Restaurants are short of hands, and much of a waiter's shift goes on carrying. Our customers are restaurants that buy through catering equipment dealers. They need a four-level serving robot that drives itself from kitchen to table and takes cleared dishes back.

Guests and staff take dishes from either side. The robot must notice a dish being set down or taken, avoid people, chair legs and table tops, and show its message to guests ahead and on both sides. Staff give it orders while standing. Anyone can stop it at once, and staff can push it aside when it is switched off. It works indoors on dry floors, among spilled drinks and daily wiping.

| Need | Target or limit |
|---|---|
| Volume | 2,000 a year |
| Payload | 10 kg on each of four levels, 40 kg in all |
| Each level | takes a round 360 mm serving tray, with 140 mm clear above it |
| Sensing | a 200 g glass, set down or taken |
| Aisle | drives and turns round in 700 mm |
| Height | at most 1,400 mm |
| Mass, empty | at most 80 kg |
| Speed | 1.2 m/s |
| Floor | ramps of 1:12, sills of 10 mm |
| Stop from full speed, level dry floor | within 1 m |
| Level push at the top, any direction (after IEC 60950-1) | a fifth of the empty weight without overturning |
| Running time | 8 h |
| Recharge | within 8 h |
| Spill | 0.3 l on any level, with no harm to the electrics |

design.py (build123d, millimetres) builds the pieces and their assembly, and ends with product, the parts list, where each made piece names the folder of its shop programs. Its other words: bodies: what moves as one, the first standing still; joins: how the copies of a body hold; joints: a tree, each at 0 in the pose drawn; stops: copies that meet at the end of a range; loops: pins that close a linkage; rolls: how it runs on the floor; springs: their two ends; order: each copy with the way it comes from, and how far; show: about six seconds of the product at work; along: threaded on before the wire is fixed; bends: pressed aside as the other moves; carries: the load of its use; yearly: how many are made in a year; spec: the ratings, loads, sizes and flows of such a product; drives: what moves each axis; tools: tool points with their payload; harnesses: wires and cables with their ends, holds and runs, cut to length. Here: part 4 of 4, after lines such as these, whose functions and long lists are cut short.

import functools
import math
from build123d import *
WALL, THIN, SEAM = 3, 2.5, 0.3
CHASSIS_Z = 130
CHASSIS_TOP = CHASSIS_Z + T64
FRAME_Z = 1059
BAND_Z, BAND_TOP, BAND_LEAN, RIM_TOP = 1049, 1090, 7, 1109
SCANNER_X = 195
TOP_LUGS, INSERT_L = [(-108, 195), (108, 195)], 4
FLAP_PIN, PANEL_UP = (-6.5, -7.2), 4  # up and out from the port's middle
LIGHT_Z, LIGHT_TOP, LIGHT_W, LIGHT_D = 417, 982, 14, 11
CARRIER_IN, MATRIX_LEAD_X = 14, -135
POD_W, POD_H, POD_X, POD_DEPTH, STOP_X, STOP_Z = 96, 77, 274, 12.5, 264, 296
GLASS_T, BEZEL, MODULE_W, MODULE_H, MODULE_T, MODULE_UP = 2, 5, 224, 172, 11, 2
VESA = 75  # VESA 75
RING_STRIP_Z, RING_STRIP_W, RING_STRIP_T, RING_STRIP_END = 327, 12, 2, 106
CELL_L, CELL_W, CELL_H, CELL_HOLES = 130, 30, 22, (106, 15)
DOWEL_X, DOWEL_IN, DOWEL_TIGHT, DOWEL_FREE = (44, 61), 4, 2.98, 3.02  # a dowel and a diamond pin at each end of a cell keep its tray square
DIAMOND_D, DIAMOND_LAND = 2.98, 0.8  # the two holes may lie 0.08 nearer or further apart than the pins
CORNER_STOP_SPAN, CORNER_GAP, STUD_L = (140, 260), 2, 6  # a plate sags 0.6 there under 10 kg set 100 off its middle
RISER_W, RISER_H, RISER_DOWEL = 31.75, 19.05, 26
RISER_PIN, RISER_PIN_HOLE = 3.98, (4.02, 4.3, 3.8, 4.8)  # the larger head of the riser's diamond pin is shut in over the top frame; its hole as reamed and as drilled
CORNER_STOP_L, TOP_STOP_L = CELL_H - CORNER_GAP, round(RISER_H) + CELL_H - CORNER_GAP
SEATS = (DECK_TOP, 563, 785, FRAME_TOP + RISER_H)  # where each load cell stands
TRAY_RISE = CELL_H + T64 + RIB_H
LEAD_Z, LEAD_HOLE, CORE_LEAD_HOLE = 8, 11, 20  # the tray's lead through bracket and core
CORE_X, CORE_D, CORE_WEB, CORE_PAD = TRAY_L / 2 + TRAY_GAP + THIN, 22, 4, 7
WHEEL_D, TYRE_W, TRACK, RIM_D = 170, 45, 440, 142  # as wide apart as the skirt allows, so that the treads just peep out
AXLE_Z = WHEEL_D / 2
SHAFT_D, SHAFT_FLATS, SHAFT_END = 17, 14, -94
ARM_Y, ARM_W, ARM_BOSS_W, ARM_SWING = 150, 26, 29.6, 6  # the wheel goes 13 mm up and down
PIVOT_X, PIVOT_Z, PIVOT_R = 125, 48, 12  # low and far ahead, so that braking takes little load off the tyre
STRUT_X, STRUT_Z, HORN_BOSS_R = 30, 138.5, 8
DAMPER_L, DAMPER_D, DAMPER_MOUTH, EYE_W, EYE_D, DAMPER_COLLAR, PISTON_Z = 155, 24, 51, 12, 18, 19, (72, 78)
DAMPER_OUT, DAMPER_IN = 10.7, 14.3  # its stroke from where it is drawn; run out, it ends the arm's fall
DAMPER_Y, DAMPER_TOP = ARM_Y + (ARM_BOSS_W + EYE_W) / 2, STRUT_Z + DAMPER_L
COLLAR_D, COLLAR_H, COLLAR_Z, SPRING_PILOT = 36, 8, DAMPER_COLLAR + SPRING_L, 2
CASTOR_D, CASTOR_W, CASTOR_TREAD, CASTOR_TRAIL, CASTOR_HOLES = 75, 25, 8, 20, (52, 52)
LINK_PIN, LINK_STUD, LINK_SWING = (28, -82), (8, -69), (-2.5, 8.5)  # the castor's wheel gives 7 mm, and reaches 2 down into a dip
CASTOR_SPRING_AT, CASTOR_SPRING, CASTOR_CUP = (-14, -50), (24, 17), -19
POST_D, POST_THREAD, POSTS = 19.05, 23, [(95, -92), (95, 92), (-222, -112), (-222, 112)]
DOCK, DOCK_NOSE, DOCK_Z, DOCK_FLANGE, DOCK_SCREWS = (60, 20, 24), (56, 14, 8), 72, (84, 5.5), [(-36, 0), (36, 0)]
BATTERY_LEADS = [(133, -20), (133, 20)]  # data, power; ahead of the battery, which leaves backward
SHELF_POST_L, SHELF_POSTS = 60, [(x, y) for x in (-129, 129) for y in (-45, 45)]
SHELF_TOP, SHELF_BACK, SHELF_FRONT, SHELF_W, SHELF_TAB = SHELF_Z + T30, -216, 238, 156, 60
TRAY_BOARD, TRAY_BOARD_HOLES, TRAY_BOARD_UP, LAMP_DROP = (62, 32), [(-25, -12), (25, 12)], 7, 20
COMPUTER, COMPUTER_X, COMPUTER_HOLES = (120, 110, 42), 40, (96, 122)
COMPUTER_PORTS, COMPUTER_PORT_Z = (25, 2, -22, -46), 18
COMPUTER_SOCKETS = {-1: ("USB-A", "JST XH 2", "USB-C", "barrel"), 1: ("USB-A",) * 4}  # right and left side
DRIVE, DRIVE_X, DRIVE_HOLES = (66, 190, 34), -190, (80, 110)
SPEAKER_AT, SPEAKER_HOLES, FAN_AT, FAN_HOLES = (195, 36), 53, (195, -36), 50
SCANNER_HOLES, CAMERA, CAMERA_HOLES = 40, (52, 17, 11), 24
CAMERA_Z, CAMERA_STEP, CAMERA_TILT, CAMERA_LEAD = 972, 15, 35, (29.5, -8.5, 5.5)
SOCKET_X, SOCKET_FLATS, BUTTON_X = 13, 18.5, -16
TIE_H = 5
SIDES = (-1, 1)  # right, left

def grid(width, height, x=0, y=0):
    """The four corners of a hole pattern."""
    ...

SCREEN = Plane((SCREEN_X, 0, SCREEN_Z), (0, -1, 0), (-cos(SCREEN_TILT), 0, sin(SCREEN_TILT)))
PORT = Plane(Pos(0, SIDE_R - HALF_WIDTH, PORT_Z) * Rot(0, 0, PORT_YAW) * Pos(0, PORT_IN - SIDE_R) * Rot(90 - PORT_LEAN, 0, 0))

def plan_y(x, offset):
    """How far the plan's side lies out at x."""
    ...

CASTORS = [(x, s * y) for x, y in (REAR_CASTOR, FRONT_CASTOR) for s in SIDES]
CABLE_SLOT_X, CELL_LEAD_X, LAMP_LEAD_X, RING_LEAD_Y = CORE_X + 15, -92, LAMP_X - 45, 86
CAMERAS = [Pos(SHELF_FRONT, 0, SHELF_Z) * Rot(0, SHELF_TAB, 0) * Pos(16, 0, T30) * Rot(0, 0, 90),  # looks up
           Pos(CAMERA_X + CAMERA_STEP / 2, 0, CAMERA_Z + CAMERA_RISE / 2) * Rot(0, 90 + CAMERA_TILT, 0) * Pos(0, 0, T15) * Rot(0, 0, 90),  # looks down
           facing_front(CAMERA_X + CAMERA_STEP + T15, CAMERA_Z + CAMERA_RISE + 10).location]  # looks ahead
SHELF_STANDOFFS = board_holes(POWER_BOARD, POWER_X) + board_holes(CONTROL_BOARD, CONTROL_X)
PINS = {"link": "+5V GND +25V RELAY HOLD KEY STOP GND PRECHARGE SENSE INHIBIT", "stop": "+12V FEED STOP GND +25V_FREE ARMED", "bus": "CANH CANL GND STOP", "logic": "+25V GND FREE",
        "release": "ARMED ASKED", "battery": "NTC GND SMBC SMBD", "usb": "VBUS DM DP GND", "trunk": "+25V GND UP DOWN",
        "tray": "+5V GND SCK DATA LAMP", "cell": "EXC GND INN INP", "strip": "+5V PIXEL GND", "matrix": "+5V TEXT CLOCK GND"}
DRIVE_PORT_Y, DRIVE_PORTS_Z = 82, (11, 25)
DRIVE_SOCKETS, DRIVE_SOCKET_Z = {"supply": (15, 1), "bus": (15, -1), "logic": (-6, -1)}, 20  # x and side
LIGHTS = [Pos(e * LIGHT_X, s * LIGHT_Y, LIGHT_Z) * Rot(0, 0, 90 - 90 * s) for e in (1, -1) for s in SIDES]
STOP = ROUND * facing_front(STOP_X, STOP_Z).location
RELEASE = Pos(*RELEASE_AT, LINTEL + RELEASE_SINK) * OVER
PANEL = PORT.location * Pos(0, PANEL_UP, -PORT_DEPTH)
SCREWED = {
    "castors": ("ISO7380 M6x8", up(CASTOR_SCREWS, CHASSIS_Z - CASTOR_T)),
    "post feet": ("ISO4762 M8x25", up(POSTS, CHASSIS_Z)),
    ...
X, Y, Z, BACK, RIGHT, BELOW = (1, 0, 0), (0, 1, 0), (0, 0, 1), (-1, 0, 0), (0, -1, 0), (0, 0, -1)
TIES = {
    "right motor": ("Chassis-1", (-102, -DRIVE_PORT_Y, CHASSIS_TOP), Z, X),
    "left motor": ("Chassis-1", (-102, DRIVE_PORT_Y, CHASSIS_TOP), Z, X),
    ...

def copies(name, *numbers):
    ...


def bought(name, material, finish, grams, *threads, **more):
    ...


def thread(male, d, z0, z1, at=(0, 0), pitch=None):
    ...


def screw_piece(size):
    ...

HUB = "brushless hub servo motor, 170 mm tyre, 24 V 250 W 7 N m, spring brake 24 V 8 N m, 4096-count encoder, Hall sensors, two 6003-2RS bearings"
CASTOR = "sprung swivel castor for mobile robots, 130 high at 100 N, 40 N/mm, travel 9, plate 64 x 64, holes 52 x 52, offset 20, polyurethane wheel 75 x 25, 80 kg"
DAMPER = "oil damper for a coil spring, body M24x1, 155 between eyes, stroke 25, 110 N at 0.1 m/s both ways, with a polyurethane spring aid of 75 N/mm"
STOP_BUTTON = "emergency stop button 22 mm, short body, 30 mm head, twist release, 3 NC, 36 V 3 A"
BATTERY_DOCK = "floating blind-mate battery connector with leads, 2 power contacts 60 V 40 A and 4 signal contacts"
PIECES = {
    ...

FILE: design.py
    "Hub brake armature": bought(HUB, "steel", "steel", 160),
    "Hub brake disc": bought(HUB, "bakelite", "brown plastic", 45),
    "Hub bearing inner": bought(HUB, "steel", "steel", 17),
    "Hub bearing outer": bought(HUB, "steel", "steel", 22),
    "Tyre": bought(HUB, "rubber", "black rubber", 340),
    "Castor plate": bought(CASTOR, "zinc steel", "zinc steel", 160),
    "Castor fork": bought(CASTOR, "zinc steel", "zinc steel", 240),
    "Castor link": bought(CASTOR, "zinc steel", "zinc steel", 130),
    "Castor spring": bought(CASTOR, "spring steel", "zinc steel", 26),
    "Castor wheel": bought(CASTOR, "PA6", "black plastic", 60),
    "Castor tread": bought(CASTOR, "TPU", "black rubber", 48),
    "Damper body": bought(DAMPER, "aluminium", "black paint", 85, thread(True, DAMPER_D, COLLAR_Z - 15, DAMPER_L - 12, pitch=1)),
    "Damper rod": bought(DAMPER, "steel", "chrome", 80),
    "Bump rubber": bought(DAMPER, "rubber", "black rubber", 9),
    "Spring collar": bought("self-locking slotted ring nut M24x1, 36 x 8", "aluminium", "aluminium", 11, thread(False, DAMPER_D, 0, COLLAR_H, pitch=1)),
    "Shoulder screw": bought("shoulder screw ISO 7379 8 x 12, M6", "steel", "blackened steel", 12, thread(True, 6, 0, -11)),
    "Bush": bought("flanged plastic bush 12 x 14 x 12", "PA6", "grey plastic", 1),
    "Buffer": bought("rubber stop 15 x 10 with stud M4 x 6", "rubber", "black rubber", 3, thread(True, 4, 0, -6)),
    "Friction washer": bought("rubber washer 3 x 7 x 1.5", "rubber", "black rubber", 0.1),
    "Pillar grommet": bought("rubber grommet strip for 5 mm sheet, 125 long", "rubber", "black rubber", 1.5),
    "Lead grommet": bought("rubber grommet strip for 5 mm sheet, 80 long", "rubber", "black rubber", 1),
    "Chassis grommet": bought("rubber grommet strip for 6.5 mm sheet, 80 long", "rubber", "black rubber", 1),
    "Hand hole kerb": bought("rubber edge seal for 5 mm sheet with a 6 mm lip, 305 long", "rubber", "black rubber", 9),
    "Drain hose": bought("silicone hose 12 x 16, 200 long", "silicone", "white plastic", 21),
    "Neck seal": bought("self-adhesive closed-cell EPDM foam strip 238 x 5 x 4.5", "foam", "black rubber", 1),
    "Battery pad": bought("self-adhesive foam pad 110 x 20 x 5", "foam", "black rubber", 2),
    "Battery": bought("lithium-ion battery pack 7S 25.4 V 44.1 Ah with protection board, gauge, thermistor and blind-mate socket", "ABS", "#27466e plastic", 7000),
    "Battery dock": bought(BATTERY_DOCK, "PBT", "black plastic", 45),
    "Dock contact": bought(BATTERY_DOCK, "brass", "brass", 0.4),
    "Servo drive": bought("two-channel servo drive 24 V, 15 A and 30 A peak a channel, CAN, separate logic supply, quick-stop input, two brake outputs with a 24 V forced-release input", "aluminium", "dark grey paint", 480),
    "Computer": bought("computer 12 V 15 W with five USB-A ports, one USB-C port with DisplayPort and 7.5 W, fan header, dual-band radio and aerials", "aluminium", "dark grey paint", 650),
    "Scanner": bought("planar laser scanner, 20 m, USB 5 V 2.5 W", "PC", "black plastic", 130, *(thread(False, 3, 0, 7, p) for p in grid(SCANNER_HOLES, SCANNER_HOLES))),
    "Camera": bought("depth camera, 2.5 m, USB 5 V 1.5 W", "aluminium", "dark grey paint", 25, *(thread(False, 3, 0, 6.5, (s * CAMERA_HOLES / 2, 0)) for s in SIDES)),
    "Touchscreen": bought("touchscreen 10.4 inch with bonded glass, USB-C 5 V 6 W, VESA 75", "glass", "#15161c plastic", 720,
                          *(thread(False, 4, -MODULE_T, 7 - MODULE_T, p) for p in grid(VESA, VESA, y=MODULE_UP))),
    "Load cell": bought("single-point load cell 30 kg, 130 x 30 x 22, with two dowel holes at each end", "aluminium", "aluminium", 150, *(thread(False, 6, 0, CELL_H, p) for p in grid(*CELL_HOLES))),
    "LED matrix": bought("flexible self-adhesive LED dot matrix, white, 5 V 5 W", "PET", "black plastic", 110),
    "Ring LED strip": bought("self-adhesive addressable colour COB LED strip 12 mm, dotless, 5 V 3 W", "silicone", "white plastic", 40),
    "Pillar LED strip": bought("self-adhesive addressable colour LED bar 8 mm, 5 V 0.7 W", "FR4", "white plastic", 12),
    "Speaker": bought("speech loudspeaker, 66 mm square frame, 8 ohm, 5 W", "steel", "zinc steel", 150),
    "Fan": bought("fan 60 x 15, 12 V 1.2 W", "PBT", "black plastic", 35),
    "Stop button body": bought(STOP_BUTTON, "PA6", "black plastic", 18, thread(True, 22, -12, 0, pitch=1.5)),
    "Stop button head": bought(STOP_BUTTON, "PA6", "red plastic", 8),
    "Stop button nut": bought("panel nut M22x1.5", "PA6", "grey plastic", 2, thread(False, 22, -3.5, 0, pitch=1.5)),
    "Charging socket": bought("twist-lock panel socket M20 with two flats, 2 poles and a pilot contact, 60 V 15 A", "zinc", "chrome", 25, thread(True, 20, -10, 0, pitch=1)),
    "Socket nut": bought("panel nut M20x1", "brass", "chrome", 5, thread(False, 20, -3.5, 0, pitch=1)),
    "Power button": bought("momentary push button 16 mm, 36 V 2 A", "PA6", "black plastic", 8, thread(True, 16, -12, 0, pitch=1)),
    "Brake release": bought("momentary push button 16 mm, 36 V 2 A, with 2.8 mm tabs", "PA6", "black plastic", 8, thread(True, 16, -12, 0, pitch=1)),
    "Button nut": bought("panel nut M16x1", "brass", "chrome", 3, thread(False, 16, -3.5, 0, pitch=1)),
    "Shelf spacer": bought("hexagon standoff M5 x 60, male and female", "steel", "zinc steel", 40, thread(True, 5, 0, -STUD_L), thread(False, 5, SHELF_POST_L, SHELF_POST_L - 10)),
    **{name: bought(f"hexagon standoff M5 x {long}, male and female", "steel", "zinc steel", grams, thread(True, 5, 0, -STUD_L))
       for name, long, grams in (("Corner stop", CORNER_STOP_L, 13), ("Top corner stop", TOP_STOP_L, 25))},
    "Board spacer": bought("hexagon standoff M3 x 20, male and female", "brass", "brass", 4, thread(True, 3, 0, -6), thread(False, 3, LAMP_DROP, LAMP_DROP - 6)),
    "Tie mount": bought("self-adhesive cable tie mount 19 x 19", "PA6", "white plastic", 1),
    "Standoff": {"bought": "STANDOFF M3x10"},
    "Overload screw": {"bought": "ISO4026 M5x6"},
    "Hinge pin": {"bought": "ISO2338 3x8"},
    "Dowel": {"bought": f"ISO2338 3x{2 * DOWEL_IN}"},
    "Riser dowel": {"bought": f"ISO2338 3x{RISER_DOWEL}"},
    **{name: bought(f"diamond locating pin, press-fit shank 3 m6 x {DOWEL_IN}, head {head} x {DOWEL_IN} with {DIAMOND_LAND} lands", "steel", "steel", 0.4)
       for name, head in (("Diamond pin", DIAMOND_D), ("Riser pin", RISER_PIN))},
    "Lock nut": {"bought": "ISO4032 M6"},  # jammed against the tapped hanger
    "Insert": {"bought": f"INSERT M3x{INSERT_L}"},
    "Clip": {"bought": "DIN6799 9"},
    **{screw_piece(size): {"bought": size} for size, _ in SCREWED.values()},
    "Cover screw 3.5x16": bought("countersunk thread-forming screw for plastics 3.5 x 16", "steel", "blackened steel", 1, thread(True, 3.5, -1.7, -16, pitch=-1.6)),
    "Tub": bought("stacking food tub 660 x 400 x 94", "PP", "#e6cf52 plastic", 1000, prop=True),
    "Tall jug": bought("vacuum jug 1.5 l", "stainless steel", "stainless steel", 700, prop=True),
    "Short jug": bought("vacuum jug 1 l", "stainless steel", "#c8975a paint", 600, prop=True),
}

NAMED_SIDES = [(1, -1, "right"), (2, 1, "left")]  # copy number, side, name
TIE_COPIES = {name: f"Tie mount-{k}" for k, name in enumerate(TIES, 1)}


def screws_of(joint):
    size, first = SCREWED[joint][0], 1
    for name, (kind, places) in SCREWED.items():
        if name == joint:
            return copies(screw_piece(size), *range(first, first + len(places)))
        first += len(places) * (kind == size)


def hub_fixed(k):
    return [f"Hub shaft-{k}", f"Hub stator-{k}", f"Hub encoder-{k}", *(f"Hub brake {part}-{k}" for part in ("magnet", "coil", "armature")), *copies("Hub bearing inner", 2 * k - 1, 2 * k)]


def hub_turning(k):
    return [f"Hub shell-{k}", f"Hub cover-{k}", f"Hub rotor-{k}", f"Hub encoder ring-{k}", f"Hub brake disc-{k}", f"Tyre-{k}", *copies("Hub bearing outer", 2 * k - 1, 2 * k)]


def dowels(k):
    """Those in a load cell's live end, and those in its fixed end."""
    return [f"Dowel-{2 * k - 1}", f"Diamond pin-{2 * k - 1}"], [f"Dowel-{2 * k}" if k < 4 else "Riser dowel-1", f"Diamond pin-{2 * k}"]


def hinge(name, on, at, axis, **more):
    return {"name": name, "type": "hinge", "on": on, "moves": name, "at": list(at), "axis": list(axis), **more}


BODIES = {"frame": [], "charging flap": ["Charging flap-1"], "stop button": ["Stop button head-1"]}
JOINTS = [hinge("charging flap", "frame", PORT.from_local_coords((0, *FLAP_PIN)), PORT.x_dir, range=[0, 90], holds_by=["Friction washer-1", "Charging flap-1"]),
          {"name": "stop button", "type": "slide", "on": "frame", "moves": "stop button", "at": [-STOP_X, 0, STOP_Z], "axis": X, "range": [0, 4], "holds_by": ["Stop button body-1", "Stop button head-1"]}]
SPRINGS, STOPS = [], []

for k, s, side in NAMED_SIDES:
    BODIES[f"{side} arm"] = [f"Swing arm-{k}", f"Shaft clamp-{k}", f"Shoulder screw-{k}", *copies("Bush", 2 * k - 1, 2 * k), *screws_of(f"clamp {k}"), *hub_fixed(k)]
    BODIES[f"{side} wheel"] = hub_turning(k)
    BODIES[f"{side} damper"] = [f"Damper body-{k}", f"Spring collar-{k}", f"Strut spring-{k}"]
    BODIES[f"{side} damper rod"] = [f"Damper rod-{k}", f"Bump rubber-{k}"]
    JOINTS += [hinge(f"{side} arm", "frame", (PIVOT_X, s * ARM_Y, PIVOT_Z), Y, range=[-ARM_SWING, ARM_SWING], holds_by="load"),  # the floor holds it up against its spring
               hinge(f"{side} wheel", f"{side} arm", (0, s * TRACK / 2, AXLE_Z), Y),
               hinge(f"{side} damper", "frame", (STRUT_X, s * DAMPER_Y, DAMPER_TOP), Y),
               {"name": f"{side} damper rod", "type": "slide", "on": f"{side} damper", "moves": f"{side} damper rod", "at": [STRUT_X, s * DAMPER_Y, STRUT_Z + 60], "axis": Z, "range": [-DAMPER_OUT, DAMPER_IN]}]
    SPRINGS.append({"copy": f"Strut spring-{k}", "from": [f"{side} damper rod", [STRUT_X, s * DAMPER_Y, STRUT_Z + DAMPER_COLLAR]], "to": [f"{side} damper", [STRUT_X, s * DAMPER_Y, STRUT_Z + COLLAR_Z]]})
    STOPS += [{"joint": f"{side} arm", "at": at, "between": [f"{a}-{k}", f"{b}-{k}"]} for at, a, b in ((-ARM_SWING, "Damper rod", "Damper body"), (ARM_SWING, "Swing arm", "Buffer"))]
for k, (x, y) in enumerate(CASTORS, 1):
    swivel, link, wheel = (f"castor {part} {k}" for part in ("swivel", "link", "wheel"))
    BODIES |= {swivel: [f"Castor fork-{k}", f"Castor spring-{k}"], link: [f"Castor link-{k}"], wheel: [f"Castor wheel-{k}", f"Castor tread-{k}"]}
    JOINTS += [hinge(swivel, "frame", (x, y, CHASSIS_Z), Z), hinge(link, swivel, (x + LINK_PIN[0], y, CHASSIS_Z + LINK_PIN[1]), Y, range=list(LINK_SWING), holds_by="load"),
               hinge(wheel, link, (x - CASTOR_TRAIL, y, CASTOR_D / 2), Y)]
    SPRINGS.append({"copy": f"Castor spring-{k}", "from": [link, [x + CASTOR_SPRING_AT[0], y, CHASSIS_Z + CASTOR_SPRING_AT[1]]], "to": [swivel, [x + CASTOR_SPRING_AT[0], y, CHASSIS_Z + CASTOR_CUP]]})
    STOPS += [{"joint": link, "at": at, "between": [f"Castor link-{k}", f"Castor fork-{k}"]} for at in LINK_SWING]

JOINS = [
    *([f"Bush-{k}", f"Swing arm-{(k + 1) // 2}", "press"] for k in range(1, 5)),
    *([f"Standoff-{k}", "Electronics plate-1" if k <= len(SHELF_STANDOFFS) else "Top frame-1", "press"] for k in range(1, 13)),  # self-clinching
    *([f"Hinge pin-{k}", "Port bracket-1", "press"] for k in (1, 2)),
    *([name, f"Load cell-{k}", "press"] for k in range(1, 5) for pair in dowels(k) for name in pair), ["Riser pin-1", "Top frame-1", "press"],
    *([name, "Deck-1", "snap"] for name in (*copies("Pillar grommet", 1, 2), "Lead grommet-1", *copies("Hand hole kerb", 1, 2))), *([name, "Top frame-1", "snap"] for name in copies("Lead grommet", 2, 3)),
    *([name, "Chassis-1", "snap"] for name in copies("Chassis grommet", 1, 2)),
    *([f"Bump rubber-{k}", f"Damper rod-{k}", "press"] for k in (1, 2)), *([name, "Gutter-1", "press"] for name in copies("Drain hose", 1, 2)),
    *([f"Insert-{k}", "Base shell right-1" if k < 3 else "Base shell left-1", "press"] for k in range(1, 5)),  # knurled and melted in
    # Not liquid glue, but foam tape or the part's own adhesive back
    *([TIE_COPIES[name], tie[0], "glue"] for name, tie in TIES.items()),
    *([f"Pillar LED strip-{k}", f"Pillar light-{k}", "glue"] for k in range(1, 5)),
    *([f"Pillar light-{k}", "Front lining-1" if k < 3 else "Rear lining-1", "glue"] for k in range(1, 5)),
    *([f"Lamp lens-{k}", host, "glue"] for k, host in enumerate(("Tray bracket-1", "Tray bracket-2", "Ceiling-1"), 1)),
    ["Battery pad-1", "Battery strap-1", "glue"], ["Ring LED strip-1", "Gutter-1", "glue"], ["LED matrix-1", "Band carrier-1", "glue"], ["Touchscreen-1", "Screen housing-1", "glue"],
    ["Camera window-1", "Base shell left-1", "glue"], ["Camera window-2", "Front pillar cover-1", "glue"], ["Neck seal-1", "Upper rim-1", "glue"],
    *([f"Pad-{k}", f"Tray-{k}", "rests"] for k in (1, 2, 3)), ["Top pad-1", "Top tray-1", "rests"],
    ["Tub-1", "Tray-2", "rests"], ["Tub-2", "Tray-3", "rests"], ["Tall jug-1", "Top pad-1", "rests"], ["Short jug-1", "Top pad-1", "rests"],
]


def put(names, way=None, travel=40):
    return {"put": [names] if isinstance(names, str) else names, **({"from": list(way), "travel": travel} if way else {})}


def slide_in(name, lift):
    """In through the right-hand opening, then down (or up) onto its seat."""
    return {"put": [name], "path": [[0, 0, lift], [0, -650, 0]]}


def drive_in(joint, *way):
    """A joint's screws, along their axis; a way is given where they come in round a corner."""
    size, places = SCREWED[joint]
    return {"put": screws_of(joint), "path": way} if way else put(screws_of(joint), Plane(places[0]).z_dir, float(size.split("x")[1]) + 2)


def reach_in(joint, lift):
    return drive_in(joint, (0, 0, lift), (0, -650, 0))


def group(name, *steps):
    return {"group": name, "steps": list(steps)}


def mounts_on(host, facing):
    return put([TIE_COPIES[name] for name, tie in TIES.items() if (tie[0], tie[2]) == (host, facing)], facing, 25)


def castor(k):
    return put([f"Castor {part}-{k}" for part in ("plate", "fork", "link", "spring", "wheel", "tread")], BELOW)


def wheel_unit(k, s, side):
    inboard, outboard = (0, -s, 0), (0, s, 0)
    return [group(f"{side} strut", put([f"Damper body-{k}", f"Damper rod-{k}", f"Bump rubber-{k}"]), put(f"Strut spring-{k}", Z, 160), put(f"Spring collar-{k}", Z, 80),
                  put(f"Damper hanger-{k}", inboard), put(f"Shoulder screw-{k + 2}", outboard), put(f"Lock nut-{k}", inboard)),
            group(f"{side} drive", put(f"Swing arm-{k}"), put(f"Bush-{2 * k - 1}", RIGHT), put(f"Bush-{2 * k}", Y), put(f"@{side} strut", outboard), put(f"Shoulder screw-{k}", outboard),
                  put(hub_fixed(k) + hub_turning(k), BELOW, 100), put(f"Shaft clamp-{k}", BELOW), drive_in(f"clamp {k}")),
            put(f"@{side} drive", BELOW, 300), put(f"Pivot pin-{k}", outboard, 55), put(f"Clip-{k}", BELOW)]


def weigher(k):
    stops = copies("Corner stop", *range(4 * k - 3, 4 * k + 1)) if k < 4 else copies("Top corner stop", 1, 2, 3, 4)
    live, fixed = dowels(k)
    return [group(f"cell {k}", put(f"Load cell-{k}"), put(live, Z), put(fixed, BELOW)), put(f"@cell {k}", Z), drive_in(f"cell {k}"), put(f"Overload screw-{k}", BELOW, 25), put(stops, Z)]


def tray_arm(k):
    return [group(f"tray arm {k}", put(f"Tray bracket-{k}"), put(f"Lamp lens-{k}", Z), put(f"Tray board-{k}", Z), drive_in(f"tray board {k}"), *weigher(k + 1)),
            {"put": [f"@tray arm {k}"], "path": [[30, 0, 0], [0, -350, 0]]}]


def lit_lining(name, *numbers):
    return [group(name, put(f"{name}-1"), put(copies("Pillar light", *numbers), X if "Front" in name else BACK), put(copies("Pillar LED strip", *numbers), Z, 570)), put(f"@{name}", Z, 730)]


def tray_level(k):
    dish, mat, lift = (f"Tray-{k}", f"Pad-{k}", 70 if k == 1 else 20) if k < 4 else ("Top tray-1", "Top pad-1", 20)
    return [slide_in(f"Tray plate-{k}", 70), reach_in(f"plate {k}", 70), slide_in(dish, lift), reach_in(f"tray {k}", 70), slide_in(mat, lift)]


ORDER = [
    put("Chassis-1"),
    put(copies("Chassis grommet", 1, 2), Z), put(copies("Seam bracket", 1, 2), Z), put(copies("Seam bracket", 3, 4, 5), BELOW), *(drive_in(f"seam bracket {k}") for k in range(1, 6)),
    put(copies("Buffer", 1, 2), BELOW), put(copies("Pivot fork", 1, 2), BELOW), drive_in("forks"), mounts_on("Chassis-1", Z),
    *(step for row in NAMED_SIDES for step in wheel_unit(*row)),
    put("Servo drive-1", Z), drive_in("drive"), put("Speaker-1", Z), drive_in("speaker"), put("Fan-1", Z), drive_in("fan"),
    put(copies("Shelf spacer", 1, 2, 3, 4), Z),
    group("electronics", put("Electronics plate-1"), put(copies("Standoff", *range(1, 9)), BELOW), put("Scanner-1", Z), drive_in("scanner"),
          put("Camera-1", Plane(CAMERAS[0]).z_dir), drive_in("camera 1"), put("Computer-1", Z), drive_in("computer"), mounts_on("Electronics plate-1", Z), mounts_on("Electronics plate-1", BELOW)),
    put("@electronics", Z, 150), drive_in("shelf"), put("Power board-1", Z), put("Control board-1", Z), drive_in("boards"),
    put(copies("Post", 1, 2, 3, 4), Z), drive_in("post feet"), *(castor(k) for k in range(1, 5)), drive_in("castors"),
    group("cradle", put("Battery cradle-1"), put(["Battery dock-1", *copies("Dock contact", *range(1, 7))], X), drive_in("dock")), put("@cradle", BELOW, 130), drive_in("cradle"),
    group("port", put("Port bracket-1"), put(["Charging socket-1", "Power button-1"], PORT.z_dir), put("Socket nut-1", -PORT.z_dir), put("Button nut-1", -PORT.z_dir),
          put("Charging flap-1", PORT.z_dir), put(copies("Friction washer", 1, 2), -PORT.y_dir), put("Hinge pin-1", -PORT.x_dir), put("Hinge pin-2", PORT.x_dir)),
    group("cameras", put("Camera bracket-1"), put("Camera-2", Plane(CAMERAS[1]).z_dir), drive_in("camera 2"), put("Camera-3", X), drive_in("camera 3")),
    group("stop", put("Stop pod-1"), put(["Stop button body-1", "Stop button head-1"], BACK, 50), put("Stop bracket-1", X), put("Stop button nut-1", X, 50)),
    group("deck", put("Deck-1"), put([*copies("Pillar grommet", 1, 2), "Lead grommet-1", *copies("Hand hole kerb", 1, 2)], Z), put("@port", BELOW), drive_in("port"), *weigher(1),
          put(["Front core-1", "Rear core-1"], Z), drive_in("core feet"), put("@stop", BELOW, 60), drive_in("stop"), mounts_on("Deck-1", BELOW), mounts_on("Front core-1", X), mounts_on("Rear core-1", BACK)),
    put("@deck", Z, 150), drive_in("deck"), drive_in("hangers"),
    put("Light ring-1", Z, 760), group("gutter", put("Gutter-1"), put("Ring LED strip-1", BELOW), put(copies("Drain hose", 1, 2), BELOW)), put("@gutter", Z, 950),
    put(copies("Side rail", 1, 2), Z), drive_in("lower rails"), put("@cameras", X), drive_in("camera bracket"),
    *lit_lining("Front lining", 1, 2), *lit_lining("Rear lining", 3, 4), *tray_arm(1), *tray_arm(2),
    *({"put": [name], "path": [[30, 0, 0], [0, -350, 0]]} for name in copies("Blanking plate", 1, 2)),
    *(drive_in(f"brackets {k}", (30, 0, 0), (0, s * 350, 0)) for k, s, _ in NAMED_SIDES),
    group("head", put("Top frame-1"), put(copies("Lead grommet", 2, 3), Z), put(copies("Standoff", *range(9, 13)), BELOW), put("Head board-1", Z), drive_in("head board"), mounts_on("Top frame-1", Z),
          put("Riser pin-1", Z), put("Cell riser-1", Z), *weigher(4), put(copies("Board spacer", 1, 2), BELOW), put("Tray board-3", BELOW), drive_in("tray board 3"),
          put("Band carrier-1", BELOW), put("LED matrix-1", Z, 50), put(copies("Side rail", 3, 4), BELOW), drive_in("upper rails")),
    put("@head", Z, 60), drive_in("top frame"),
    group("front cover", put("Front pillar cover-1"), put("Camera window-2", BACK)), put("@front cover", X, 90), drive_in("front covers"),
    put("Rear pillar cover-1", BACK, 90), drive_in("rear covers", (25, 0, 0), (0, -650, 0)),
    put("Band window-1", Z, 60), put("Upper rim-1", Z, 70), drive_in("rim"), put("Neck seal-1", Z),
    group("screen", put("Screen housing-1"), put("Touchscreen-1", SCREEN.z_dir), put("Screen bracket-1", -SCREEN.z_dir, 80), drive_in("screen")),
    put("@screen", Z, 150), reach_in("screen feet", -120), {"put": ["Screen back-1"], "path": [SCREEN.z_dir * -2.7, SCREEN.y_dir * 8, (16, 0, 0), SCREEN.y_dir * 200]}, drive_in("screen back"), drive_in("screen posts"),
    group("ceiling", put("Ceiling-1"), put("Lamp lens-3", Z), put("Brake release-1", BELOW), put("Button nut-2", Z)), slide_in("@ceiling", -90), reach_in("ceiling", -70),
    group("left shell", put("Base shell left-1"), put(copies("Insert", 3, 4), Z), put("Camera window-1", BACK)), put("@left shell", Y, 320),
    group("right shell", put("Base shell right-1"), put(copies("Insert", 1, 2), Z)), put("@right shell", RIGHT, 280), drive_in("skirt"), reach_in("waist", 70),
    *(drive_in(f"shell seam {k}") for k in range(1, 5)), drive_in("side 1"), drive_in("side 2"),
    put("Battery-1", BACK, 400), group("strap", put("Battery strap-1"), put("Battery pad-1", X)), {"put": ["@strap"], "path": [[-10, 0, 0], [0, 0, -130]]}, drive_in("strap"),
    put("Rear panel-1", BACK), drive_in("rear panel 1"), drive_in("rear panel 2"),
    *(step for k in range(1, 5) for step in tray_level(k)),
    slide_in("Tub-1", 15), slide_in("Tub-2", 15), put(["Tall jug-1", "Short jug-1"], Z),
]


# ---------------------------------------------------------------- Wiring

LABEL = "a sleeve on the lead bears the socket's number"


def socket(copy, ref):
    return {"board": copy, "ref": ref, "keyed": LABEL}


def end(copy, by, at, out, **more):
    return {"on": copy, "by": by, "at": list(at), "out": list(out), **more}


def ties(bundle, *names):
    """The holds on tie mounts, for a bundle of that diameter."""
    return {name: {"tie": TIE_COPIES[name], "at": list(Vector(at) + Vector(facing) * (TIE_H + bundle / 2)), "along": along} for name, (_, at, facing, along) in TIES.items() if name in names}


def on_post(k, way, bundle, z):
    """A tie round a post, with the bundle on that side of it."""
    return {"post": {"tie": f"Post-{k}", "at": list(Vector(*POSTS[k - 1], z) + Vector(way) * (POST_D + bundle) / 2), "along": Z}}


def covered(cover, *via):
    return {"via": list(via), "cover": cover}


def harness(name, after, ends, runs, wires=(), cables=(), holds=None):
    return {"name": name, "after": after, "ends": ends, "holds": holds or {}, "runs": runs, "wires": list(wires), "cables": list(cables)}


def pin_colours(nets):
    spare = iter(("white", "green", "yellow", "blue", "brown", "grey", "violet", "orange"))
    return [(pin, net, "black" if net == "GND" else "red" if net[0] == "+" or net in ("BAT", "DRIVE", "CHARGER", "EXC", "VBUS") else next(spare)) for pin, net in enumerate(nets.split(), 1)]


def wires(nets, a, b, size, amps, signal=0.02):
    """Pin to pin; the supply and its return carry the amps."""
    return [[net, f"{a}.{pin}", f"{b}.{pin}", f"{size} {colour}", amps if colour in ("red", "black") else signal] for pin, net, colour in pin_colours(nets)]


def cable(nets, a, b, kind, amps, **more):
    return {"kind": kind, "from": a, "to": b, "cores": [[net, str(pin), str(pin), colour, amps if colour in ("red", "black") else 0.02] for pin, net, colour in pin_colours(nets)], **more}


def usb(a, b, d, amps):
    return {"kind": "USB cable", "d": d, "from": a, "to": b, "amps": amps}


def computer_port(k, side):
    return end("Computer-1", COMPUTER_SOCKETS[side][k], (COMPUTER_X + COMPUTER_PORTS[k], side * COMPUTER[1] / 2, SHELF_TOP + COMPUTER_PORT_Z), (0, side, 0), row=X)


def dock_lead(k):
    return end("Battery dock-1", "lead", (*BATTERY_LEADS[k], DOCK_Z + DOCK[1] / 2), Z, row=Y)


def drive_port(name, by):
    x, side = DRIVE_SOCKETS[name]
    return end("Servo drive-1", by, (DRIVE_X + x, side * DRIVE[1] / 2, CHASSIS_TOP + DRIVE_SOCKET_Z), (0, side, 0), row=X, keyed=LABEL)


def camera_lead(k):
    place = Plane(CAMERAS[k - 1] * Pos(*CAMERA_LEAD))
    return end(f"Camera-{k}", "lead", place.origin, -place.y_dir)


def cell_lead(k):
    return end(f"Load cell-{k}", "lead", (-CELL_L / 2, 0, SEATS[k - 1] + LEAD_Z), BACK)


def light_lead(k):
    return end(f"Pillar LED strip-{k}", "lead", (LIGHTS[k - 1] * Pos(0, 2.5, LIGHT_TOP - LIGHT_Z)).position, Z, row=X, pitch=2)


def solder_lugs(copy, place, pitch):
    place = Plane(place)
    return end(copy, "solder", place.origin, -place.z_dir, row=list(place.x_dir), pitch=pitch)


def tray_nets(k):
    return PINS["tray"].replace("+5V", f"+5V_TRAY{k}>+5V").replace("DATA", f"DATA{k}>DATA").replace("LAMP", f"LAMP{k}>LAMP")


def strip_nets(name, supply="+5V_LIGHTS"):
    return PINS["strip"].replace("+5V", supply).replace("PIXEL", name)


# Rails
#   25.4 V, 24 A: battery, its dock, 30 A fuse, power board. The charging socket feeds it with 28.6 V, 8 A through a 10 A fuse and an ideal diode.
#   25.4 V, 20 A: relay on the power board, to the servo drive's power stage, which the controller precharges and measures before it closes the relay.
#   25.4 V, 0.8 A: 1.1 A fuse ahead of the on-off latch, through the stop button, the brake release and the standstill switch to the drive's forced-release input.
#   12 V, 3 A: converter on the power board, behind a 5 A fuse and the on-off latch, to computer (with its USB loads and the fan) and relay coil.
#   5 V, 3 A: converter on the power board, through a 1.5 A fuse to control board and loudspeaker, and on through a 0.75 A fuse to the ring light.
#   25.4 V, 0.7 A: 1.1 A fuse, to the drive's logic and up the rear pillar to the head board.
#   5 V, 3 A: converter on the head board, to text band (1.5 A fuse), pillar lights (0.75 A) and tray boards (0.35 A each).
# Units
#   Hub motors with their Hall sensors, encoders and brakes: servo drive, by "Right motor" and "Left motor".
#   Stop button: "Stop button". One contact goes on by "Board link" and "Drive bus" to the drive, which ramps down in one second.
#     The second starts a timer, which cuts the relay's coil and the precharge after 1.6 s; then the power is off and the brakes are on. The third cuts the brake release.
#   Brake release: "Rear pillar" and "Drive logic". It frees the wheels only while it is held, the stop button is out and the drive's power stage is dead.
#     The controller switches off with 5% of the charge left, enough for two hours of this.
#   Scanner, cameras, fan and touchscreen: computer, by "Scanner", "Low camera", "Front pillar", "Fan" and "Rear pillar".
#   Load cells: the lowest on the control board, the others on their tray boards, by "Load cell 1" to "Load cell 4".
#   Battery thermistor and gauge: control board, by "Battery data".
#   Power button and charging socket: power board, by "Charging port". The socket's pilot contact keeps the relay open while a plug is in.
POWER, CONTROL, HEAD_PCB, DECK_ON = "Power board-1", "Control board-1", "Head board-1", "@deck"
HARNESSES = [
    *(harness(f"{side.title()} motor", "Servo drive-1",
              {"motor": end(f"Hub shaft-{k}", "lead", (0, s * (TRACK / 2 + SHAFT_END - 5), AXLE_Z + 12), Z),
               "phases": end("Servo drive-1", "MR30", (DRIVE_X + DRIVE[0] / 2, s * DRIVE_PORT_Y, CHASSIS_TOP + DRIVE_PORTS_Z[0]), X, row=Y),
               "sensors": end("Servo drive-1", "JST PH 10", (DRIVE_X + DRIVE[0] / 2, s * DRIVE_PORT_Y, CHASSIS_TOP + DRIVE_PORTS_Z[1]), X, row=Y)},
              [covered("braid", "motor", 180, (-2, s * 118, 140), (-22, s * 98, 168), (-58, s * 83, 158), f"{side} motor"), [f"{side} motor", 47, "phases"], [f"{side} motor", 60, "sensors"]],
              [[phase, f"motor.{pin}", f"phases.{pin}", f"AWG16 silicone {colour}", 11] for pin, phase, colour in ((1, "U", "yellow"), (2, "V", "green"), (3, "W", "blue"))]
              + [[net, f"motor.{pin + 3}", f"sensors.{pin}", f"AWG28 PTFE {colour}", 0.4 if "BRAKE" in net else 0.05]
                 for pin, net, colour in pin_colours("+5V GND HALL_U HALL_V HALL_W A B TEMP BRAKE_A BRAKE_B")],
              holds=ties(7.6, f"{side} motor")) for k, s, side in NAMED_SIDES),
    harness("Battery lead", "@cradle", {"battery": dock_lead(1), "board": socket(POWER, "J1")},
            [["battery", 150, (*BATTERY_LEADS[1], 133), (118, 20, 174), "battery lead 1", 106, "battery lead 2", 86, "battery lead 3", 175, (-118, 94, 194), (-122, 96, 245), (-132, 74, 268), "board"]],
            wires("GND BAT", "battery", "board", "AWG12 silicone", 24), holds=ties(9.2, *(f"battery lead {k}" for k in (1, 2, 3)))),
    harness("Drive supply", "Post-4", {"board": socket(POWER, "J2"), "drive": drive_port("supply", "XT60")},
            [["board", 120, (-190, 74, 268), (-205, 106, 258), "post", 115, (-200, 128, 180), (-182, 134, 159), "drive"]], wires("GND DRIVE", "board", "drive", "AWG12 silicone", 20), holds=on_post(4, X, 9.2, 228)),
    harness("Battery data", "@cradle", {"battery": dock_lead(0), "board": socket(CONTROL, "J3")},
            [covered("sleeve", "battery", 150, (*BATTERY_LEADS[0], 133), (118, -20, 176), "battery data 1", 106, "battery data 2", 86, "battery data 3", 150, (-112, -88, 198), (-96, -88, 228), (-72, -62, 242), "board")],
            wires(PINS["battery"], "battery", "board", "AWG26", 0.02), holds=ties(3, *(f"battery data {k}" for k in (1, 2, 3)))),
    harness("Drive bus", "Post-3", {"board": socket(CONTROL, "J2"), "drive": drive_port("bus", "JST XH 4")},
            [covered("twisted", "board", 190, (-98, -62, 240), (-140, -104, 240), (-200, -112, 236), "post", 95, (-200, -124, 175), (-180, -118, 158), "drive")],
            wires(PINS["bus"], "board", "drive", "AWG26", 0.05), holds=on_post(3, X, 2.4, 212)),
    harness("Drive logic", "Post-3", {"board": socket(POWER, "J9"), "drive": drive_port("logic", "JST XH 3")},
            [covered("sleeve", "board", 135, (-196, -72, 236), (-196, -96, 205), (-196, -114, 168), "drive")], wires(PINS["logic"], "board", "drive", "AWG22", 0.9, 0.8)),
    harness("Board link", CONTROL, {"power": socket(POWER, "J5"), "control": socket(CONTROL, "J1")},
            [["power", 80, (-121, -18, 245), "control"]], wires(PINS["link"].replace("+5V", "+5V_LINK>+5V"), "power", "control", "AWG22", 1.5)),
    harness("Computer supply", CONTROL, {"board": socket(POWER, "J4"), "computer": computer_port(3, -1)},
            [covered("twisted", "board", 145, (-172, -78, 242), (-140, -80, 214), "shelf", 100, (-36, -80, 212), (-18, -100, 218), "computer")],
            wires("+12V GND", "board", "computer", "AWG20", 2.5), holds=ties(3.6, "shelf")),
    harness("Control link", CONTROL, {"board": socket(CONTROL, "J4"), "computer": computer_port(3, 1)},
            [["board", 170, (-36, 40, 258), (-15, 88, 258), (-7, 102, 236), "computer"]], cables=[cable(PINS["usb"], "board", "computer", "USB cable", 0.02, d=3.5)]),
    harness("Scanner", "Post-1", {"scanner": end("Scanner-1", "lead", (SCANNER_X, -25, SHELF_TOP + 10), RIGHT), "computer": computer_port(0, -1)},
            [["scanner", 145, (178, -62, 208), (125, -90, 208), "post", 150, (98, -112, 275), (72, -126, 252), (65, -112, 220), "computer"]], cables=[usb("scanner", "computer", 3.5, 0.5)], holds=on_post(1, X, 3.5, 235)),
    harness("Low camera", "Post-2", {"camera": camera_lead(1), "computer": computer_port(0, 1)},
            [["camera", 220, (250, 44, 160), (205, 76, 182), (125, 90, 206), "post", 150, (98, 112, 275), (72, 126, 252), (65, 112, 220), "computer"]],
            cables=[usb("camera", "computer", 3, 0.3)], holds=on_post(2, X, 3, 235)),
    harness("Fan", "Post-1", {"fan": end("Fan-1", "lead", (FAN_AT[0] - 30, FAN_AT[1] - 15, CHASSIS_TOP + 10), BACK), "computer": computer_port(1, -1)},
            [covered("twisted", "fan", 90, (120, -72, 148), "post", 100, (74, -86, 198), (46, -84, 212), "computer")], wires("+12V GND", "fan", "computer", "AWG26", 0.1),
            holds=on_post(1, Y, 2.4, 172)),
    harness("Loudspeaker", "Post-1", {"speaker": end("Speaker-1", "solder", (SPEAKER_AT[0] - 22.5, SPEAKER_AT[1], CHASSIS_TOP + 22), BACK, row=Y, pitch=5), "board": socket(CONTROL, "J7")},
            [covered("twisted", "speaker", 105, (125, 66, 148), "post", 220, (66, 86, 196), (-25, 84, 205), (-48, 66, 238), "board")], wires("SPKP SPKN", "speaker", "board", "AWG24", 0, 0.5),
            holds=on_post(2, RIGHT, 3.2, 172)),
    harness("Charging port", DECK_ON, {"socket": solder_lugs("Charging socket-1", PANEL * Pos(SOCKET_X, 0, -16), 5), "button": solder_lugs("Power button-1", PANEL * Pos(BUTTON_X, 0, -20), 6),
                                       "charger": socket(POWER, "J3"), "latch": socket(POWER, "J7")},
            [["socket", 150, (-45, -192, 266), (-95, -178, 300), "deck right"], ["button", 125, (-70, -194, 264), (-102, -178, 298), "deck right"],
             ["deck right", 140, (-122, -80, 290), "charger"], ["deck right", 150, (-140, -80, 280), "latch"]],
            wires("GND CHARGER", "socket", "charger", "AWG16 silicone", 8) + wires("BUTTON GND", "button", "latch", "AWG24", 0.02) + [["INHIBIT", "socket.3", "latch.3", "AWG24 blue", 0.02]],
            holds=ties(5.8, "deck right")),
    harness("Load cell 1", DECK_ON, {"cell": cell_lead(1), "board": socket(CONTROL, "J8")},
            [["cell", 135, (CELL_LEAD_X, 0, 312), "board"]], cables=[cable(PINS["cell"], "cell", "board", "4x0.08 screened cable", 0.01, d=2.8)]),
    harness("Ring light", "@gutter", {"strip": end("Ring LED strip-1", "lead", (-246.3, RING_STRIP_END, RING_STRIP_Z + RING_STRIP_W - 3), (-0.2, -1, 0), row=Z, pitch=1.5), "board": socket(CONTROL, "J6")},
            [covered("sleeve", "strip", 145, (-250, RING_LEAD_Y, 321), (-232, RING_LEAD_Y, 305), "deck left", 150, (-92, 66, 285), "board")],
            wires(strip_nets("RING", "+5V_RING"), "strip", "board", "AWG26", 0.6), holds=ties(2.8, "deck left")),
    harness("Stop button", DECK_ON, {"button": solder_lugs("Stop button body-1", STOP * Pos(0, 0, -26), 3.2), "board": socket(POWER, "J6")},
            [["button", 100, (-210, 0, 278), "board"]], wires(PINS["stop"], "button", "board", "AWG22", 0.8, 0.8)),
    harness("Front pillar", "@cameras", {"down": camera_lead(2), "ahead": camera_lead(3), "port 1": computer_port(1, 1), "port 2": computer_port(2, 1)},
            [["down", 105, (246, 24, 940), "front 5"], ["ahead", 130, (259, 28, 960), (252, 12, 920), "front 5"],
             ["front 5", 126, "front 4", 126, "front 3", 126, "front 2", 126, "front 1", 170, (CABLE_SLOT_X, 0, 320), (228, 2, 294), "deck front", 98, "deck cameras"],
             ["deck cameras", 140, (50, 82, 292), (43, 102, 245), "port 1"], ["deck cameras", 155, (36, 84, 296), (19, 102, 245), "port 2"]],
            cables=[usb("down", "port 1", 3, 0.3), usb("ahead", "port 2", 3, 0.3)], holds=ties(6, "deck front", "deck cameras", *(f"front {k}" for k in range(1, 6)))),
    *(harness(f"Load cell {k}", f"@cell {k}" if k < 4 else "Tray board-3", {"cell": cell_lead(k), "board": socket(f"Tray board-{k - 1}", "J2")},
              [["cell", 58, "board"] if k < 4 else ["cell", 85, (CELL_LEAD_X, 0, FRAME_Z + 2), "board"]], cables=[cable(PINS["cell"], "cell", "board", "4x0.08 screened cable", 0.01, d=2.8)]) for k in (2, 3, 4)),
    harness("Rear pillar", "@head",
            {"control": socket(CONTROL, "J5"), "head": socket(HEAD_PCB, "J1"), "computer": computer_port(2, -1), "power": socket(POWER, "J8"),
             "release": end("Brake release-1", "spade 2.8", (RELEASE * Pos(0, 0, -20)).position, Z, row=X, pitch=6, after="@ceiling"),
             "screen": end("Touchscreen-1", "USB-C", SCREEN.from_local_coords((0, 8, -MODULE_T - 4.25)), -SCREEN.y_dir, row=Y, after="@screen"),
             **{f"tray {k}": socket(f"Tray board-{k}", "J1") for k in (1, 2)}, **{f"scale {k}": socket(HEAD_PCB, f"J{6 + k}") for k in (1, 2)}},
            [covered("braid", "control", 125, (-42, 6, 280), "deck middle"), ["computer", 250, (16, -102, 245), (6, -66, 287), (-30, 8, 304), "deck middle"],
             covered("braid", "deck middle", 92, "deck rear", 166, (-218, 21, 295), (-245, 20, 310), (-CABLE_SLOT_X, 10, 345), "rear 1", 126, "rear 2", 126, "rear 3", 111, "rear 4", 111, "rear 5", 86, "rear 6", 86,
                     "rear 7", 145, (-240, 4, 1066), (-215, 22, 1082), "frame rear"),
             *(covered("sleeve", f"tray {k}", 120, (-CORE_X, 0, SEATS[k] + LEAD_Z), (-247, -9, SEATS[k] + 25), f"rear {2 * k + 1}") for k in (1, 2)),
             ["power", 150, (-200, 30, 262), (-150, 24, 285), "deck rear"],
             covered("twisted", "rear 7", 110, (-240, -14, 1066), "frame release", 166, "frame window", 95, (-42, -170, 1086), "release"),
             ["rear 7", 95, (-246, -6, 1070), "screen"], ["frame rear", 75, (-130, 72, 1096), "head"],
             ["frame rear", 90, (-118, 60, 1096), "scale 1"], ["frame rear", 105, (-125, 50, 1088), (-98, 54, 1096), "scale 2"]],
            wires(PINS["trunk"], "control", "head", "AWG22", 0.6) + wires(PINS["release"], "power", "release", "AWG24", 0.8, 0.8)
            + [w for k in (1, 2) for w in wires(tray_nets(k), f"scale {k}", f"tray {k}", "AWG26", 0.15)],
            [usb("computer", "screen", 4, 1.2)], ties(7.8, "deck middle", "frame rear") | ties(8.2, "deck rear", *(f"rear {k}" for k in range(1, 8))) | ties(3.2, "frame release", "frame window")),
    harness("Top tray", "Tray board-3", {"head": socket(HEAD_PCB, "J9"), "tray": socket("Tray board-3", "J1")},
            [covered("sleeve", "head", 110, (-80, 48, 1096), "frame middle", 105, (-192, 0, 1072), (-205, 0, 1052), "tray")],
            wires(tray_nets(3), "head", "tray", "AWG26", 0.15), holds=ties(3.2, "frame middle")),
    harness("Text band", "LED matrix-1", {"matrix": end("LED matrix-1", "lead", (MATRIX_LEAD_X, plan_y(MATRIX_LEAD_X, -CARRIER_IN - 0.5), BAND_TOP - 8), RIGHT), "board": socket(HEAD_PCB, "J2")},
            [["matrix", 150, (-110, 170, 1084), (-92, 130, 1096), "board"]], wires(PINS["matrix"].replace("+5V", "+5V_BAND"), "matrix", "board", "AWG24", 1)),
    harness("Front lights", "@head", {"right": light_lead(1), "left": light_lead(2), "plug 1": socket(HEAD_PCB, "J3"), "plug 2": socket(HEAD_PCB, "J4")},
            [covered("sleeve", "right", 240, (236, -114, 1048), (195, -108, 1074), "frame nose", 155, (130, 70, 1072), "frame front"), covered("sleeve", "left", 255, (236, 114, 1048), (195, 110, 1074), "frame front"),
             ["frame front", 140, (-30, 102, 1096), "plug 1"], ["frame front", 125, (-20, 114, 1096), "plug 2"]],
            wires(strip_nets("RIGHT"), "right", "plug 1", "AWG26", 0.15) + wires(strip_nets("LEFT"), "left", "plug 2", "AWG26", 0.15), holds=ties(2.8, "frame nose") | ties(3, "frame front")),
    harness("Rear right light", "@head", {"light": light_lead(3), "board": socket(HEAD_PCB, "J5")},
            [covered("sleeve", "light", 185, (-234, -114, 1048), (-195, -110, 1074), "frame right", 190, (-110, 22, 1070), (-66, 48, 1095), "board")], wires(strip_nets("RIGHT"), "light", "board", "AWG26", 0.15), holds=ties(2.8, "frame right")),
    harness("Rear left light", "@head", {"light": light_lead(4), "board": socket(HEAD_PCB, "J6")},
            [covered("sleeve", "light", 140, (-234, 114, 1048), "frame left", 90, (-122, 116, 1096), "board")], wires(strip_nets("LEFT"), "light", "board", "AWG26", 0.15), holds=ties(2.8, "frame left")),
]

product = {
    "name": "Four-level restaurant serving robot",
    "yearly": 2000,
    "pieces": PIECES,
    "bodies": BODIES,
    "joins": JOINS,
    "joints": JOINTS,
    "stops": STOPS,
    "springs": SPRINGS,
    "bends": [[f"Bump rubber-{k}", f"Damper body-{k}"] for k in (1, 2)],
    "loops": [{"between": [f"{side} damper rod", f"{side} arm"], "at": [STRUT_X, s * DAMPER_Y, STRUT_Z], "axis": Y} for _, s, side in NAMED_SIDES],
    # Direct drive: 810 degrees a second is 1.2 m/s.
    "drives": [{"joint": f"{side} wheel", "by": [f"Hub stator-{k}", f"Hub rotor-{k}"], "rated": 7, "peak": 15, "speed": 810, "brake": True} for k, _, side in NAMED_SIDES],
    "rolls": {"along": X, "wheels": [[f"{side} wheel", f"Tyre-{k}"] for k, _, side in NAMED_SIDES] + [[f"castor wheel {k}", f"Castor tread-{k}"] for k in range(1, 5)]},
    "tools": [{"on": on, "at": [0, 0, z + TRAY_RISE + WALL], "payload_kg": 10} for on, z in zip([*copies("Tray", 1, 2, 3), "Top tray-1"], SEATS)],
    "carries": [{"on": [on], "newtons": 100} for on in [*copies("Tray", 1, 2, 3), "Top tray-1"]],
    "harnesses": HARNESSES,
    "order": ORDER,
    "show": [
        {"light": True, "seconds": 0.4},
        {"move": {"roll": 700}, "seconds": 2.2},
        {"move": {f"castor swivel {k}": 180 for k in range(1, 5)}, "seconds": 0.6},
        {"move": {"roll": 0}, "seconds": 2.2},
        {"move": {"charging flap": 90, "stop button": 4}, "seconds": 0.6},
    ],
    "spec": {"size": [590, None, None], "grams": 62000 + 3300, "volts": 25.4, "run_hours": 8},
}
